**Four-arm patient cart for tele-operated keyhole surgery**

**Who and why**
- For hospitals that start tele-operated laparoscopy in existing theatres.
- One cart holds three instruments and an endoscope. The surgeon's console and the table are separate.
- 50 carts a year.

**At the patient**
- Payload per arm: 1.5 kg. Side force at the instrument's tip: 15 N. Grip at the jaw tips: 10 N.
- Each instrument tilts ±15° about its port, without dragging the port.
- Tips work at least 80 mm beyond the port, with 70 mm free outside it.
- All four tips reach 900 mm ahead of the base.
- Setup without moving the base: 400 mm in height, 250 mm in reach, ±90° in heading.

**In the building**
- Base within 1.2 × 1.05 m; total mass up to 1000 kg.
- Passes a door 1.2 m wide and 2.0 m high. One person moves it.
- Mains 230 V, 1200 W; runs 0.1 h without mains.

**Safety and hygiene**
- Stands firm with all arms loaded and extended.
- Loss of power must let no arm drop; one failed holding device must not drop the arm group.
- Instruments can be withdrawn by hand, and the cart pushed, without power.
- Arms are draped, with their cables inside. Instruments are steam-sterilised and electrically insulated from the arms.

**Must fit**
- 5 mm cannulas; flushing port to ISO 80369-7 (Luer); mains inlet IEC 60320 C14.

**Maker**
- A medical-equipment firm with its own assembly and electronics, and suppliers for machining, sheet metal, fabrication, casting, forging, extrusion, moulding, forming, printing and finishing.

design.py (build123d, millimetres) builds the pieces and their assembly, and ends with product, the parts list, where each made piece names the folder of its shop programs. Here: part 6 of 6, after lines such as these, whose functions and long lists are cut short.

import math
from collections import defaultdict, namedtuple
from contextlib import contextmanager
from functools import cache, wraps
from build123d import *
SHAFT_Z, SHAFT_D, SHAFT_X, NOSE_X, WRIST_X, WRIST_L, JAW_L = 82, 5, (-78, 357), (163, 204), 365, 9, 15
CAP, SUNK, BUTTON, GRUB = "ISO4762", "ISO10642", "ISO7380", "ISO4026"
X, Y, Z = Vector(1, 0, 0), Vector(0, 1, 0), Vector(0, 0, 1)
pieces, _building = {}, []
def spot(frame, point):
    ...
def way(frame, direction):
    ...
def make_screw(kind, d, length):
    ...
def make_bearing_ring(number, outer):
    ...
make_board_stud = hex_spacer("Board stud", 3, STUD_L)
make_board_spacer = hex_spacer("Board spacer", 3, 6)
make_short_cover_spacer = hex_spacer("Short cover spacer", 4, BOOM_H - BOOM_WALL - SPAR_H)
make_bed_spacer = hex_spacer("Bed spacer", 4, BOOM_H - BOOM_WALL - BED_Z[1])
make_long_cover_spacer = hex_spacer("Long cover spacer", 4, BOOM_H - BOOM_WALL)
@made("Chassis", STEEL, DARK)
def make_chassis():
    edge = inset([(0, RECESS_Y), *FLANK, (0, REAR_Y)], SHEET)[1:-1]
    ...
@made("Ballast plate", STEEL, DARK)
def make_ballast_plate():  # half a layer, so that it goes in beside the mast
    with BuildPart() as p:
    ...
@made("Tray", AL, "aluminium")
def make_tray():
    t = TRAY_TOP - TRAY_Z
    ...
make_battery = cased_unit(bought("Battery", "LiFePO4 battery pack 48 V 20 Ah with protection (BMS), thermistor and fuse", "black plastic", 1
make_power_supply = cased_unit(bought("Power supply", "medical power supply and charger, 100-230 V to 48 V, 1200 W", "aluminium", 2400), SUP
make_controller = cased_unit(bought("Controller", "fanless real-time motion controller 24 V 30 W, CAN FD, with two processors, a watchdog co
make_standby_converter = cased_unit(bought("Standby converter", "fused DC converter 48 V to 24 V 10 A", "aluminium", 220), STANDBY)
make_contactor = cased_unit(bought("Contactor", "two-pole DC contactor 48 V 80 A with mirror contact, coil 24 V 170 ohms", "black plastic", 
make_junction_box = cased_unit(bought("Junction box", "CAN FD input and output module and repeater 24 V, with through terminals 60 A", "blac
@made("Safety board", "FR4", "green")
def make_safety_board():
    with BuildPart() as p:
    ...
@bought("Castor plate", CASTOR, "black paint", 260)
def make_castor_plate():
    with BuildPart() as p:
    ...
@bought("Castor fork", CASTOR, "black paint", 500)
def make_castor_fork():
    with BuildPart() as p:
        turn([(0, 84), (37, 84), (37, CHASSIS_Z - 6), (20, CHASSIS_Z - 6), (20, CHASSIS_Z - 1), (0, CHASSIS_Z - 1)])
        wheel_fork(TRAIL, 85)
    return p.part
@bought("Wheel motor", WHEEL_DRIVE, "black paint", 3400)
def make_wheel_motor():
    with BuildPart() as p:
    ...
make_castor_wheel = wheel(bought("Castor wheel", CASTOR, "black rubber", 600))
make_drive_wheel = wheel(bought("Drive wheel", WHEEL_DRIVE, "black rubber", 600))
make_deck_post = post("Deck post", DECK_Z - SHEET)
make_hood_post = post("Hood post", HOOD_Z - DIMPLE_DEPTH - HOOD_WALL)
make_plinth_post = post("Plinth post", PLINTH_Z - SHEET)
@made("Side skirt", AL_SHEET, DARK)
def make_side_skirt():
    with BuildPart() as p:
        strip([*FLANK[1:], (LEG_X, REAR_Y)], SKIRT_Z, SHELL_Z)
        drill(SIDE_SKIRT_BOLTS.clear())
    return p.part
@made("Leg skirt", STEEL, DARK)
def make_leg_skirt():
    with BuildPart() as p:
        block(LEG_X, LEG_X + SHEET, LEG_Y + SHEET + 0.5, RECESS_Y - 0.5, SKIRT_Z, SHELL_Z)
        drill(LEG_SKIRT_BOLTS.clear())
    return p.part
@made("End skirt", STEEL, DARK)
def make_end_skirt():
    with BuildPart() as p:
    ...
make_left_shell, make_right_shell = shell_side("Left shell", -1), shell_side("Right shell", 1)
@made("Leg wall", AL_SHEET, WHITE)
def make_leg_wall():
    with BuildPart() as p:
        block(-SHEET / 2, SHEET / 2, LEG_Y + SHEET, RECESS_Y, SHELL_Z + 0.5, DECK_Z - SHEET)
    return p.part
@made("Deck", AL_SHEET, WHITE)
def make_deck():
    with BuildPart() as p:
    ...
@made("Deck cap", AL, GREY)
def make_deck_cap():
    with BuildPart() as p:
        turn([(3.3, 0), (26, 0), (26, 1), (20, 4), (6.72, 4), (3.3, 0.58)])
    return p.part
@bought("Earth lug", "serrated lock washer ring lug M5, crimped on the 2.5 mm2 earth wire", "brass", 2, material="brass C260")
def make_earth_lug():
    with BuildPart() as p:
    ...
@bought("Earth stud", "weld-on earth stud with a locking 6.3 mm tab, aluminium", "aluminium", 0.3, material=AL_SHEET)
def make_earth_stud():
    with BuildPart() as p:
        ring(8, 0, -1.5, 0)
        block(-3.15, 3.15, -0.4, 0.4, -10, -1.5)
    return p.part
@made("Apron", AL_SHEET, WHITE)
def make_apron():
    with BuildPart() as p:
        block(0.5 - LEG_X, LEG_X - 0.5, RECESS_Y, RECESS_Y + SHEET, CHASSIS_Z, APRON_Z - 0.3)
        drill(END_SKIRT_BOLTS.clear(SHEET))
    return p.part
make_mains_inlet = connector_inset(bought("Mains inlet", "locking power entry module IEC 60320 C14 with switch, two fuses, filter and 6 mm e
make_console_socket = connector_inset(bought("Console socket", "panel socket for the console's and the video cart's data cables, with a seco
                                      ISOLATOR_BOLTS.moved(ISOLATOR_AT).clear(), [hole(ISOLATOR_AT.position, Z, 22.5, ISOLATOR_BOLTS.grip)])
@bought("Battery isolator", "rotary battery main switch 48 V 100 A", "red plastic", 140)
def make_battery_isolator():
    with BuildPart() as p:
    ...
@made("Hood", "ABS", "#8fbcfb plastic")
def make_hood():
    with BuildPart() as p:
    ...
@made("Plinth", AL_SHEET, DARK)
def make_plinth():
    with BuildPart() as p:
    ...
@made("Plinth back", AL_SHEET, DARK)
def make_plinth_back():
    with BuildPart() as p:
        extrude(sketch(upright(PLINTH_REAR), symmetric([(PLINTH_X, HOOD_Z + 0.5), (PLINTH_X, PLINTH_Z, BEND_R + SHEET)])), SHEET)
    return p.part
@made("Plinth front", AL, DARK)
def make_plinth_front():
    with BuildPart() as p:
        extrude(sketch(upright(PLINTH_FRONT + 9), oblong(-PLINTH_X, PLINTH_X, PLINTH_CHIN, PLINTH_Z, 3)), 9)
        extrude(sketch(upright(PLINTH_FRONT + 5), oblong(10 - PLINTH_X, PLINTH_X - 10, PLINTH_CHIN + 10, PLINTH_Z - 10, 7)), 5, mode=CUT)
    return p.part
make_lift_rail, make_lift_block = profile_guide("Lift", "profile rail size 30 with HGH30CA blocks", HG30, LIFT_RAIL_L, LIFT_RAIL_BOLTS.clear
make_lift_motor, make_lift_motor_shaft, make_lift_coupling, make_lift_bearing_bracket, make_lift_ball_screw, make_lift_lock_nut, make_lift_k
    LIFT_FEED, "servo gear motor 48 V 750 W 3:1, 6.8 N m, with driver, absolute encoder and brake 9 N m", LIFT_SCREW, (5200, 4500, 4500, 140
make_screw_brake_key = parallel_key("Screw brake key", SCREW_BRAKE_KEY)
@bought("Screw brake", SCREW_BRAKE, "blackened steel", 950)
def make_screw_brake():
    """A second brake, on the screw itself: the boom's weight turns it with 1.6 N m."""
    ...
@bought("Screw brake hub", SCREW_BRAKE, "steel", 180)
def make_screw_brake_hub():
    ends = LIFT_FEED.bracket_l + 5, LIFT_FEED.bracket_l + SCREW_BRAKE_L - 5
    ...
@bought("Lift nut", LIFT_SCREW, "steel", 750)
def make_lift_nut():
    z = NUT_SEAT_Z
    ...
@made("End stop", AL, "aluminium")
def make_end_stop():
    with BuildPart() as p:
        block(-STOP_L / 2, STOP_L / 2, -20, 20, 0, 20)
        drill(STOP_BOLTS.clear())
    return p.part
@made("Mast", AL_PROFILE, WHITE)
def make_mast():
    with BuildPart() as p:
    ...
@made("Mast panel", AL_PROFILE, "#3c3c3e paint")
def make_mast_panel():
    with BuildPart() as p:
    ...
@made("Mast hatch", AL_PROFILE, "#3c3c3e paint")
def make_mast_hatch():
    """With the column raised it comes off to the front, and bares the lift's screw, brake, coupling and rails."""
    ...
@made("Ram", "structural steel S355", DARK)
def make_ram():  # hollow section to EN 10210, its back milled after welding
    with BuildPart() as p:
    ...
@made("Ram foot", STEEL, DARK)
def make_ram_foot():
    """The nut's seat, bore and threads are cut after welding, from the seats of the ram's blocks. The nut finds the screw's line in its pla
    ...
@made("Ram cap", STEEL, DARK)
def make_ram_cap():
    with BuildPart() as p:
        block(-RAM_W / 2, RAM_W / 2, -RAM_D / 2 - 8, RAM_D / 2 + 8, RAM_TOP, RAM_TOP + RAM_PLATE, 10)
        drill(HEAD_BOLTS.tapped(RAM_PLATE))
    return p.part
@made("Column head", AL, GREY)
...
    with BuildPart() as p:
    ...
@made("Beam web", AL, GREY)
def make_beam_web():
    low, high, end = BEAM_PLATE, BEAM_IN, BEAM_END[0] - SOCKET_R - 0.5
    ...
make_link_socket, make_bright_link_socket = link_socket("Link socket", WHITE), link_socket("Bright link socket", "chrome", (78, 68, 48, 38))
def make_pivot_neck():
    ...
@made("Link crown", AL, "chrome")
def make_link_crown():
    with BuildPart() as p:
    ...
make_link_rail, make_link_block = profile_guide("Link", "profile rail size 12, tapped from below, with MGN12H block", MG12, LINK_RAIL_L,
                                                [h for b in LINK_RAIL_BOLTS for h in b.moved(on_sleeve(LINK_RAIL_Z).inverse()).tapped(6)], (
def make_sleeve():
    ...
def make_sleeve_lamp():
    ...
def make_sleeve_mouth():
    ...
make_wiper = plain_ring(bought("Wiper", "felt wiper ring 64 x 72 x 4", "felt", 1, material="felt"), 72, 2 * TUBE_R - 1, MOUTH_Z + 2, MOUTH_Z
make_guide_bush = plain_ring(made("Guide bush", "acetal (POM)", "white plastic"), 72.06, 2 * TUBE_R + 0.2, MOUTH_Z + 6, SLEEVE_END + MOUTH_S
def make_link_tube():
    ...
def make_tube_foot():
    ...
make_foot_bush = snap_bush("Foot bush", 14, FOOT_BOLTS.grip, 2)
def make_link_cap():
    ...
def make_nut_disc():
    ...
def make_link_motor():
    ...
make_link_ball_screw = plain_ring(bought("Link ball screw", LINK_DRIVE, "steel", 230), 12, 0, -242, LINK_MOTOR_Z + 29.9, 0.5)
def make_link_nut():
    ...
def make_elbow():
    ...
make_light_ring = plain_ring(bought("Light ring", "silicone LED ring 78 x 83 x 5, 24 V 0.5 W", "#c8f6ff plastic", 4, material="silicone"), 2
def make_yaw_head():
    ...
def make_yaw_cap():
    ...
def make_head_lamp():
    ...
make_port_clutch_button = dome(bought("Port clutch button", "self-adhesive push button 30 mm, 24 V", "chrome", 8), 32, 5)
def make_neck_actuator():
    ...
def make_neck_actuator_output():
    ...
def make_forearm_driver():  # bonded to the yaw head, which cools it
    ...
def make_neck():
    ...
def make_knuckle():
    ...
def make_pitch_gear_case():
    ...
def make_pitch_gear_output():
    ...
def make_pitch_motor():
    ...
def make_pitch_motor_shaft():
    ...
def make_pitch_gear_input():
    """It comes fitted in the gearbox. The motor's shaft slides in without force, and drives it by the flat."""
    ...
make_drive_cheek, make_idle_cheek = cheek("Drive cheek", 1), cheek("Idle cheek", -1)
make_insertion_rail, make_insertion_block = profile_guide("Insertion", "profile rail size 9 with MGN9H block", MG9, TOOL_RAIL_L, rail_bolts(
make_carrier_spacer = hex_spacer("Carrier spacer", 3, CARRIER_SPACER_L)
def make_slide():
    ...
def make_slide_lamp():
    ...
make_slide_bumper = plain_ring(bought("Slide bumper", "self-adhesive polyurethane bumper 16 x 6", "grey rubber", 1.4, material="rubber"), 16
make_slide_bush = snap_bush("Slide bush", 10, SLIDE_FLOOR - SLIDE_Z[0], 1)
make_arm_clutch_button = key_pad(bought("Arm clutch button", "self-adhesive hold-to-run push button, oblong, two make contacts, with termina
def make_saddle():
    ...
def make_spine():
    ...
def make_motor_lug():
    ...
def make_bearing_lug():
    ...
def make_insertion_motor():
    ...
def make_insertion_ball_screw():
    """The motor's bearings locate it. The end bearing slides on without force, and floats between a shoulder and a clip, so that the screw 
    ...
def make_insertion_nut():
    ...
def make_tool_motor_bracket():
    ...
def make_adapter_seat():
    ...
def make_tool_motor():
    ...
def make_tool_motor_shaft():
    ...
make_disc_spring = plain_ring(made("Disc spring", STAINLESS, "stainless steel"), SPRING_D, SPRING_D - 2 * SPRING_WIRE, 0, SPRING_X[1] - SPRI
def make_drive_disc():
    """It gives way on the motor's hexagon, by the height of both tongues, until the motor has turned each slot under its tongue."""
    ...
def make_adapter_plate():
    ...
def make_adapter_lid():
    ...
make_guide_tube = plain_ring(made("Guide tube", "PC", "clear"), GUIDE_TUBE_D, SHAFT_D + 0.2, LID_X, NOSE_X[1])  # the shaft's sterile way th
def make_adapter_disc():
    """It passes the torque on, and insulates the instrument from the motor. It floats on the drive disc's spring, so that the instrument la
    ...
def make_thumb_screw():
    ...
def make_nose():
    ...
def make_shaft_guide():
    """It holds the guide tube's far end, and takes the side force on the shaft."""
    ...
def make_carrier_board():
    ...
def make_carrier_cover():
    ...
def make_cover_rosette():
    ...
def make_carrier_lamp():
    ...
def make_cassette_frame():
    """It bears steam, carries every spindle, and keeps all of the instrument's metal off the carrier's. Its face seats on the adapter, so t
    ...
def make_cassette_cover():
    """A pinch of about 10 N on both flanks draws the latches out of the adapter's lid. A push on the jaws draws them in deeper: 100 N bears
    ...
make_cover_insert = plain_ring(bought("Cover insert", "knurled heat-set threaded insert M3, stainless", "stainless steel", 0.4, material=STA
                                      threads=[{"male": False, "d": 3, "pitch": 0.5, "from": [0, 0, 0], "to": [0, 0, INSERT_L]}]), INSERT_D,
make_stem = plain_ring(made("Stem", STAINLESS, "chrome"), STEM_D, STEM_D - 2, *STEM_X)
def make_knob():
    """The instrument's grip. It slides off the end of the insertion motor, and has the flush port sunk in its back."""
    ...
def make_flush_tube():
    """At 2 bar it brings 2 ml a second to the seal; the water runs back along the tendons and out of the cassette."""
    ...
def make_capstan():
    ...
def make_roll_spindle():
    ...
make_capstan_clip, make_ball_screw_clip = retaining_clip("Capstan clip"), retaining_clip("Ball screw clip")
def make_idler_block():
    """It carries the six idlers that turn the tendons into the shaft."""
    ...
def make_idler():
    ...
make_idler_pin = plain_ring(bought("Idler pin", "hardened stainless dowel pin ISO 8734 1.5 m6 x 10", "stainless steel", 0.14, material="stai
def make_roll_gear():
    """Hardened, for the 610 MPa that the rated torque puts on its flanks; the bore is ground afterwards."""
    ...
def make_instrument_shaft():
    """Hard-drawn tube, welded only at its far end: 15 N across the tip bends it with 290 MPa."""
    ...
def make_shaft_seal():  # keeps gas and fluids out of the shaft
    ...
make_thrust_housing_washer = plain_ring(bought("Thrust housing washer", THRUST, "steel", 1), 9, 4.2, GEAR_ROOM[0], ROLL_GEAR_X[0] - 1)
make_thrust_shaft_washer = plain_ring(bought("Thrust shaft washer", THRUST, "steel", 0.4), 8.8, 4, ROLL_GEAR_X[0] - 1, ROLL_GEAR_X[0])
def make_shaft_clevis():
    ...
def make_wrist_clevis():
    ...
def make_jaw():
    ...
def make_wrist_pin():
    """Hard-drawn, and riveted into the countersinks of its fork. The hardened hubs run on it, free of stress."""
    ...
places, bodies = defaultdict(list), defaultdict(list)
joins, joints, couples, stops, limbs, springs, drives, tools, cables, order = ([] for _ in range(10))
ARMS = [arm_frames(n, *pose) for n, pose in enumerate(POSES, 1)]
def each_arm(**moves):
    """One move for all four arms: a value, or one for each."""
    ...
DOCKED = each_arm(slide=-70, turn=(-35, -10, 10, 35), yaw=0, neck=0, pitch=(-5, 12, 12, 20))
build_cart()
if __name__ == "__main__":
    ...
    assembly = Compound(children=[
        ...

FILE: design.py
        *[at * make_pivot_neck() for at in places["Pivot neck"]],  # Pivot neck
        *[at * make_right_beam_top() for at in places["Right beam top"]],  # Right beam top
        *[at * make_elbow() for at in places["Elbow"]],  # Elbow
        *[at * make_light_ring() for at in places["Light ring"]],  # Light ring
        *[at * make_motor_housing() for at in places["Motor housing"]],  # Motor housing
        *[at * make_bearing_ring("6802", True) for at in places["Bearing 6802 outer ring"]],  # Bearing 6802 outer ring
        *[at * make_bearing_ring("6802", False) for at in places["Bearing 6802 inner ring"]],  # Bearing 6802 inner ring
        *[at * make_arm_stator() for at in places["Arm stator"]],  # Arm stator
        *[at * make_arm_rotor_shaft() for at in places["Arm rotor shaft"]],  # Arm rotor shaft
        *[at * make_arm_rotor() for at in places["Arm rotor"]],  # Arm rotor
        *[at * make_arm_end_shield() for at in places["Arm end shield"]],  # Arm end shield
        *[at * make_arm_brake_hub() for at in places["Arm brake hub"]],  # Arm brake hub
        *[at * make_arm_brake() for at in places["Arm brake"]],  # Arm brake
        *[at * make_arm_motor_encoder_ring() for at in places["Arm motor encoder ring"]],  # Arm motor encoder ring
        *[at * make_arm_gear_case() for at in places["Arm gear case"]],  # Arm gear case
        *[at * make_arm_wave_generator() for at in places["Arm wave generator"]],  # Arm wave generator
        *[at * make_arm_gear_output() for at in places["Arm gear output"]],  # Arm gear output
        *[at * make_stop_pin() for at in places["Stop pin"]],  # Stop pin
        *[at * make_arm_cable_tube() for at in places["Arm cable tube"]],  # Arm cable tube
        *[at * make_arm_output_encoder_ring() for at in places["Arm output encoder ring"]],  # Arm output encoder ring
        *[at * make_arm_servo_board() for at in places["Arm servo board"]],  # Arm servo board
        *[at * make_yaw_head() for at in places["Yaw head"]],  # Yaw head
        *[at * make_head_lamp() for at in places["Head lamp"]],  # Head lamp
        *[at * make_link_tube() for at in places["Link tube"]],  # Link tube
        *[at * make_tube_foot() for at in places["Tube foot"]],  # Tube foot
        *[at * make_foot_bush() for at in places["Foot bush"]],  # Foot bush
        *[at * make_sleeve_mouth() for at in places["Sleeve mouth"]],  # Sleeve mouth
        *[at * make_wiper() for at in places["Wiper"]],  # Wiper
        *[at * make_guide_bush() for at in places["Guide bush"]],  # Guide bush
        *[at * make_link_block() for at in places["Link block"]],  # Link block
        *[at * make_link_rail() for at in places["Link rail"]],  # Link rail
        *[at * make_link_motor() for at in places["Link motor"]],  # Link motor
        *[at * make_link_ball_screw() for at in places["Link ball screw"]],  # Link ball screw
        *[at * make_link_nut() for at in places["Link nut"]],  # Link nut
        *[at * make_nut_disc() for at in places["Nut disc"]],  # Nut disc
        *[at * make_link_cap() for at in places["Link cap"]],  # Link cap
        *[at * make_sleeve() for at in places["Sleeve"]],  # Sleeve
        *[at * make_sleeve_lamp() for at in places["Sleeve lamp"]],  # Sleeve lamp
        *[at * make_knuckle() for at in places["Knuckle"]],  # Knuckle
        *[at * make_pitch_gear_case() for at in places["Pitch gear case"]],  # Pitch gear case
        *[at * make_pitch_gear_output() for at in places["Pitch gear output"]],  # Pitch gear output
        *[at * make_neck() for at in places["Neck"]],  # Neck
        *[at * make_pitch_motor() for at in places["Pitch motor"]],  # Pitch motor
        *[at * make_pitch_motor_shaft() for at in places["Pitch motor shaft"]],  # Pitch motor shaft
        *[at * make_pitch_gear_input() for at in places["Pitch gear input"]],  # Pitch gear input
        *[at * make_bearing_ring("6707", True) for at in places["Bearing 6707 outer ring"]],  # Bearing 6707 outer ring
        *[at * make_bearing_ring("6707", False) for at in places["Bearing 6707 inner ring"]],  # Bearing 6707 inner ring
        *[at * make_neck_actuator() for at in places["Neck actuator"]],  # Neck actuator
        *[at * make_neck_actuator_output() for at in places["Neck actuator output"]],  # Neck actuator output
        *[at * make_drive_cheek() for at in places["Drive cheek"]],  # Drive cheek
        *[at * make_idle_cheek() for at in places["Idle cheek"]],  # Idle cheek
        *[at * make_bearing_ring("6806", True) for at in places["Bearing 6806 outer ring"]],  # Bearing 6806 outer ring
        *[at * make_bearing_ring("6806", False) for at in places["Bearing 6806 inner ring"]],  # Bearing 6806 inner ring
        *[at * make_bearing_ring("6800", True) for at in places["Bearing 6800 outer ring"]],  # Bearing 6800 outer ring
        *[at * make_bearing_ring("6800", False) for at in places["Bearing 6800 inner ring"]],  # Bearing 6800 inner ring
        *[at * make_slide() for at in places["Slide"]],  # Slide
        *[at * make_slide_bush() for at in places["Slide bush"]],  # Slide bush
        *[at * make_slide_bumper() for at in places["Slide bumper"]],  # Slide bumper
        *[at * make_slide_lamp() for at in places["Slide lamp"]],  # Slide lamp
        *[at * make_arm_clutch_button() for at in places["Arm clutch button"]],  # Arm clutch button
        *[at * make_spine() for at in places["Spine"]],  # Spine
        *[at * make_tool_motor_bracket() for at in places["Tool motor bracket"]],  # Tool motor bracket
        *[at * make_tool_motor() for at in places["Tool motor"]],  # Tool motor
        *[at * make_tool_motor_shaft() for at in places["Tool motor shaft"]],  # Tool motor shaft
        *[at * make_disc_spring() for at in places["Disc spring"]],  # Disc spring
        *[at * make_drive_disc() for at in places["Drive disc"]],  # Drive disc
        *[at * make_adapter_seat() for at in places["Adapter seat"]],  # Adapter seat
        *[at * make_insertion_rail() for at in places["Insertion rail"]],  # Insertion rail
        *[at * make_insertion_block() for at in places["Insertion block"]],  # Insertion block
        *[at * make_insertion_motor() for at in places["Insertion motor"]],  # Insertion motor
        *[at * make_insertion_ball_screw() for at in places["Insertion ball screw"]],  # Insertion ball screw
        *[at * make_motor_lug() for at in places["Motor lug"]],  # Motor lug
        *[at * make_insertion_nut() for at in places["Insertion nut"]],  # Insertion nut
        *[at * make_bearing_lug() for at in places["Bearing lug"]],  # Bearing lug
        *[at * make_bearing_ring("684", True) for at in places["Bearing 684 outer ring"]],  # Bearing 684 outer ring
        *[at * make_bearing_ring("684", False) for at in places["Bearing 684 inner ring"]],  # Bearing 684 inner ring
        *[at * make_ball_screw_clip() for at in places["Ball screw clip"]],  # Ball screw clip
        *[at * make_nose() for at in places["Nose"]],  # Nose
        *[at * make_shaft_guide() for at in places["Shaft guide"]],  # Shaft guide
        *[at * make_carrier_spacer() for at in places["Carrier spacer"]],  # Carrier spacer
        *[at * make_carrier_board() for at in places["Carrier board"]],  # Carrier board
        *[at * make_knob() for at in places["Knob"]],  # Knob
        *[at * make_carrier_cover() for at in places["Carrier cover"]],  # Carrier cover
        *[at * make_carrier_lamp() for at in places["Carrier lamp"]],  # Carrier lamp
        *[at * make_cover_rosette() for at in places["Cover rosette"]],  # Cover rosette
        *[at * make_saddle() for at in places["Saddle"]],  # Saddle
        *[at * make_forearm_driver() for at in places["Forearm driver"]],  # Forearm driver
        *[at * make_yaw_cap() for at in places["Yaw cap"]],  # Yaw cap
        *[at * make_port_clutch_button() for at in places["Port clutch button"]],  # Port clutch button

        *[at * make_adapter_plate() for at in places["Adapter plate"]],  # Adapter plate
        *[at * make_adapter_disc() for at in places["Adapter disc"]],  # Adapter disc
        *[at * make_adapter_lid() for at in places["Adapter lid"]],  # Adapter lid
        *[at * make_guide_tube() for at in places["Guide tube"]],  # Guide tube
        *[at * make_thumb_screw() for at in places["Thumb screw"]],  # Thumb screw
        *[at * make_cassette_frame() for at in places["Cassette frame"]],  # Cassette frame
        *[at * make_idler_block() for at in places["Idler block"]],  # Idler block
        *[at * make_idler() for at in places["Idler"]],  # Idler
        *[at * make_idler_pin() for at in places["Idler pin"]],  # Idler pin
        *[at * make_thrust_housing_washer() for at in places["Thrust housing washer"]],  # Thrust housing washer
        *[at * make_thrust_shaft_washer() for at in places["Thrust shaft washer"]],  # Thrust shaft washer
        *[at * make_roll_gear() for at in places["Roll gear"]],  # Roll gear
        *[at * make_instrument_shaft() for at in places["Instrument shaft"]],  # Instrument shaft
        *[at * make_shaft_clevis() for at in places["Shaft clevis"]],  # Shaft clevis
        *[at * make_shaft_seal() for at in places["Shaft seal"]],  # Shaft seal
        *[at * make_wrist_clevis() for at in places["Wrist clevis"]],  # Wrist clevis
        *[at * make_wrist_pin() for at in places["Wrist pin"]],  # Wrist pin
        *[at * make_jaw() for at in places["Jaw"]],  # Jaw
        *[at * make_capstan() for at in places["Capstan"]],  # Capstan
        *[at * make_capstan_clip() for at in places["Capstan clip"]],  # Capstan clip
        *[at * make_roll_spindle() for at in places["Roll spindle"]],  # Roll spindle
        *[at * make_cassette_cover() for at in places["Cassette cover"]],  # Cassette cover
        *[at * make_cover_insert() for at in places["Cover insert"]],  # Cover insert
        *[at * make_stem() for at in places["Stem"]],  # Stem
        *[at * make_flush_tube() for at in places["Flush tube"]],  # Flush tube
        *[at * make_screw(BUTTON, 4, 8) for at in places["Button screw M4x8"]],  # Button screw M4x8
        *[at * make_screw(BUTTON, 4, 10) for at in places["Button screw M4x10"]],  # Button screw M4x10
        *[at * make_screw(BUTTON, 4, 16) for at in places["Button screw M4x16"]],  # Button screw M4x16
        *[at * make_screw(BUTTON, 5, 6) for at in places["Button screw M5x6"]],  # Button screw M5x6
        *[at * make_screw(BUTTON, 5, 8) for at in places["Button screw M5x8"]],  # Button screw M5x8
        *[at * make_screw(BUTTON, 5, 10) for at in places["Button screw M5x10"]],  # Button screw M5x10
        *[at * make_screw(BUTTON, 6, 16) for at in places["Button screw M6x16"]],  # Button screw M6x16
        *[at * make_screw(BUTTON, 6, 30) for at in places["Button screw M6x30"]],  # Button screw M6x30
        *[at * make_screw(CAP, 2, 8) for at in places["Cap screw M2x8"]],  # Cap screw M2x8
        *[at * make_screw(CAP, 2, 10) for at in places["Cap screw M2x10"]],  # Cap screw M2x10
        *[at * make_screw(CAP, 3, 6) for at in places["Cap screw M3x6"]],  # Cap screw M3x6
        *[at * make_screw(CAP, 3, 8) for at in places["Cap screw M3x8"]],  # Cap screw M3x8
        *[at * make_screw(CAP, 3, 10) for at in places["Cap screw M3x10"]],  # Cap screw M3x10
        *[at * make_screw(CAP, 3, 12) for at in places["Cap screw M3x12"]],  # Cap screw M3x12
        *[at * make_screw(CAP, 3, 16) for at in places["Cap screw M3x16"]],  # Cap screw M3x16
        *[at * make_screw(CAP, 3, 25) for at in places["Cap screw M3x25"]],  # Cap screw M3x25
        *[at * make_screw(CAP, 3, 35) for at in places["Cap screw M3x35"]],  # Cap screw M3x35
        *[at * make_screw(CAP, 4, 8) for at in places["Cap screw M4x8"]],  # Cap screw M4x8
        *[at * make_screw(CAP, 4, 12) for at in places["Cap screw M4x12"]],  # Cap screw M4x12
        *[at * make_screw(CAP, 4, 16) for at in places["Cap screw M4x16"]],  # Cap screw M4x16
        *[at * make_screw(CAP, 4, 25) for at in places["Cap screw M4x25"]],  # Cap screw M4x25
        *[at * make_screw(CAP, 4, 30) for at in places["Cap screw M4x30"]],  # Cap screw M4x30
        *[at * make_screw(CAP, 5, 10) for at in places["Cap screw M5x10"]],  # Cap screw M5x10
        *[at * make_screw(CAP, 5, 12) for at in places["Cap screw M5x12"]],  # Cap screw M5x12
        *[at * make_screw(CAP, 5, 30) for at in places["Cap screw M5x30"]],  # Cap screw M5x30
        *[at * make_screw(CAP, 5, 45) for at in places["Cap screw M5x45"]],  # Cap screw M5x45
        *[at * make_screw(CAP, 6, 12) for at in places["Cap screw M6x12"]],  # Cap screw M6x12
        *[at * make_screw(CAP, 6, 16) for at in places["Cap screw M6x16"]],  # Cap screw M6x16
        *[at * make_screw(CAP, 6, 20) for at in places["Cap screw M6x20"]],  # Cap screw M6x20
        *[at * make_screw(CAP, 6, 25) for at in places["Cap screw M6x25"]],  # Cap screw M6x25
        *[at * make_screw(CAP, 6, 30) for at in places["Cap screw M6x30"]],  # Cap screw M6x30
        *[at * make_screw(CAP, 8, 16) for at in places["Cap screw M8x16"]],  # Cap screw M8x16
        *[at * make_screw(CAP, 8, 20) for at in places["Cap screw M8x20"]],  # Cap screw M8x20
        *[at * make_screw(CAP, 8, 30) for at in places["Cap screw M8x30"]],  # Cap screw M8x30
        *[at * make_screw(CAP, 10, 30) for at in places["Cap screw M10x30"]],  # Cap screw M10x30
        *[at * make_screw(CAP, 10, 35) for at in places["Cap screw M10x35"]],  # Cap screw M10x35
        *[at * make_screw(CAP, 12, 50) for at in places["Cap screw M12x50"]],  # Cap screw M12x50
        *[at * make_screw(CAP, 12, 120) for at in places["Cap screw M12x120"]],  # Cap screw M12x120
        *[at * make_screw(SUNK, 3, 6) for at in places["Countersunk screw M3x6"]],  # Countersunk screw M3x6
        *[at * make_screw(SUNK, 3, 10) for at in places["Countersunk screw M3x10"]],  # Countersunk screw M3x10
        *[at * make_screw(SUNK, 3, 12) for at in places["Countersunk screw M3x12"]],  # Countersunk screw M3x12
        *[at * make_screw(SUNK, 4, 12) for at in places["Countersunk screw M4x12"]],  # Countersunk screw M4x12
        *[at * make_screw(SUNK, 5, 16) for at in places["Countersunk screw M5x16"]],  # Countersunk screw M5x16
        *[at * make_screw(SUNK, 5, 20) for at in places["Countersunk screw M5x20"]],  # Countersunk screw M5x20
        *[at * make_screw(SUNK, 6, 20) for at in places["Countersunk screw M6x20"]],  # Countersunk screw M6x20
        *[at * make_screw(SUNK, 6, 25) for at in places["Countersunk screw M6x25"]],  # Countersunk screw M6x25
        *[at * make_screw(SUNK, 6, 30) for at in places["Countersunk screw M6x30"]],  # Countersunk screw M6x30
        *[at * make_screw(SUNK, 6, 35) for at in places["Countersunk screw M6x35"]],  # Countersunk screw M6x35
        *[at * make_screw(SUNK, 6, 40) for at in places["Countersunk screw M6x40"]],  # Countersunk screw M6x40
        *[at * make_screw(SUNK, 6, 50) for at in places["Countersunk screw M6x50"]],  # Countersunk screw M6x50
        *[at * make_screw(GRUB, 3, 5) for at in places["Set screw M3x5"]],  # Set screw M3x5
        *[at * make_screw(GRUB, 4, 5) for at in places["Set screw M4x5"]],  # Set screw M4x5
        *[at * make_screw(GRUB, 4, 6) for at in places["Set screw M4x6"]],  # Set screw M4x6
        *[at * make_screw(GRUB, 6, 6) for at in places["Set screw M6x6"]],  # Set screw M6x6
        *[at * make_screw(GRUB, 6, 10) for at in places["Set screw M6x10"]],  # Set screw M6x10
    ])

    product = {
        "name": "Four-arm surgical robot patient cart",
        "yearly": 50,
        "pieces": pieces, "bodies": bodies, "joins": joins, "joints": joints, "couples": couples, "stops": stops,
        "limbs": limbs, "springs": springs, "drives": drives, "tools": tools,
        "order": order,  # screws in the moving links are set with thread lock, which is no join here
        "rolls": {"along": [0, -1, 0], "wheels": [["left front wheel", "Castor wheel-1"], ["right front wheel", "Castor wheel-2"],
                                                  ["left rear wheel", "Drive wheel-1"], ["right rear wheel", "Drive wheel-2"]]},
        # Rails: mains 230 V 6 A, from the fused inlet to the power supply; the chassis and the shell round the inlet each have an earth wire, and the trunk's shield bonds the arms.
        #   48 V 57 A from the battery, which the supply charges and which gives what passes its 1200 W: through the isolator, which switches the whole cart off, and two contactors
        #   in series to the controller's fused outlets, 25 A for wheels and lift and 32 A for the trunk.
        #   24 V 60 A for arms and swings from the two converters on the hub, and 10 A for the slewing drive from the one in the spar.
        #   Standby 24 V 10 A from a converter behind the isolator and ahead of the contactors: controller, safety board, junction boxes, screens.
        # Stop: two channels, each through the column's and the handle's stop button (flat cables, head junction box, stop cable) and a watchdog contact of the controller,
        #   one for each processor, which the console's stop opens too, to the safety board. The second processor also opens its own when a shaft's line leaves the port.
        #   Each channel drops one contactor, and all brakes close; the handle's reset key restarts them through both mirror contacts.
        # Hand guiding: the clutch buttons are inputs only. While both contacts of an arm's button are closed and its drives are live, the motors carry its weight and follow the hand.
        #   No brake can open with the contactors open. After a stop, or with no power, each instrument is pinched and drawn back by hand, and the wheels' knobs let the cart roll.
        # Wheel motors and lift motor (driver, encoder and brake built in), and the lift screw's brake: a cable each from the controller.
        # Trunk (48 V on 2 x 4 mm2, standby on 2 x 0.5, CAN, shield): controller, loop in the mast, bed junction box (a branch to the head's), loop in the boom, nose junction box
        #   (branches to the slewing converter and servo board), arm distributor. This gives each swing servo board, the camera and each arm a CAN branch with 120 ohms at both ends.
        # Each arm has three pairs, each fused in the distributor and of one section from end to end: 5 A on 0.5 mm2 for the slide motor; 7.5 A on 0.75 mm2 for the turn and yaw
        #   servo boards and the two forearm drivers; 3 A on 0.34 mm2 for the carrier board. The 5 mm cables hold up to three pairs and CAN, the 4 mm ones two, the 3 mm one and its ribbon the last.
        # Servo boards: the stator on a three-phase bridge, the brake on a switch, an optical sensor for the motor's disc and a magnetic one for the output's ring; the light ring on 24 V.
        # Reach and slide drives have driver, encoders and brake built in; the slide's also takes the sleeve lamps.
        # Forearm drivers: motor, brake and both encoders of the neck and of the pitch; the second also takes the port clutch button and the head lamp.
        # Carrier board: a fuse, bridges and absolute encoder inputs for the insertion motor and the four tool motors, the insertion brake's switch, the arm clutch button, the lamps on cover and slide.
        # Junction boxes: screens, keys, gauge and drive grip (head); reach motor, keys and laser (bed); keys and lamps (nose). There is no fan.
        # Cables over 2 mm have several cores, which lie loose in the hollow joints so that they can twist, and whose crimped contacts are clicked into their plugs after threading;
        "cables": cables,
        "show": [
            {"move": {"lift": 120, "reach": 220, "hub": 15, "left swing": 18, "right swing": -18}, "seconds": 1.3},
            {"move": {"lift": 0, "hub": 0, **DOCKED}, "seconds": 1.1},
            {"move": each_arm(insertion=111, grip=40), "seconds": 0.8},
            {"move": each_arm(slide=(-165, -106, -119, -158), turn=(-42, -17, 16, 40), yaw=(-4, -9, 11, 4), neck=(-3, -7, 6, 4), pitch=(-19, 6, 3, 9), insertion=(48, 76, 66, 53),
                              wrist_pitch=-30, grip=0), "seconds": 1},
            {"move": {**DOCKED, **each_arm(insertion=111, roll=180)}, "seconds": 1},
            {"move": each_arm(slide=(-85, -118, -103, -120), turn=(-29, -6, 5, 31), yaw=(19, 10, -14, -11), neck=(7, 7, -7, -9), pitch=(8, 14, 18, 22), insertion=(129, 87, 105, 92),
                              wrist_pitch=45, wrist_yaw=-30), "seconds": 0.7},
            {"move": each_arm(insertion=(19, -23, -5, -18), wrist_pitch=0, wrist_yaw=0), "seconds": 0.8},
            {"move": {"reach": 0, "left swing": 0, "right swing": 0, **each_arm(slide=0, turn=0, yaw=0, neck=0, pitch=0, insertion=0, roll=0)}, "seconds": 1.3},
        ],
        "spec": {"grams": 900000, "volts": 230, "watts": 1200, "run_hours": 0.1, "size": [None, None, 2110],
                 "loads": [{"on": "Shaft clevis-1", "newtons": 15, "way": way(ARMS[1].carrier, -Z), "at": spot(ARMS[1].carrier, (WRIST_X, 0, SHAFT_Z))}]},
    }
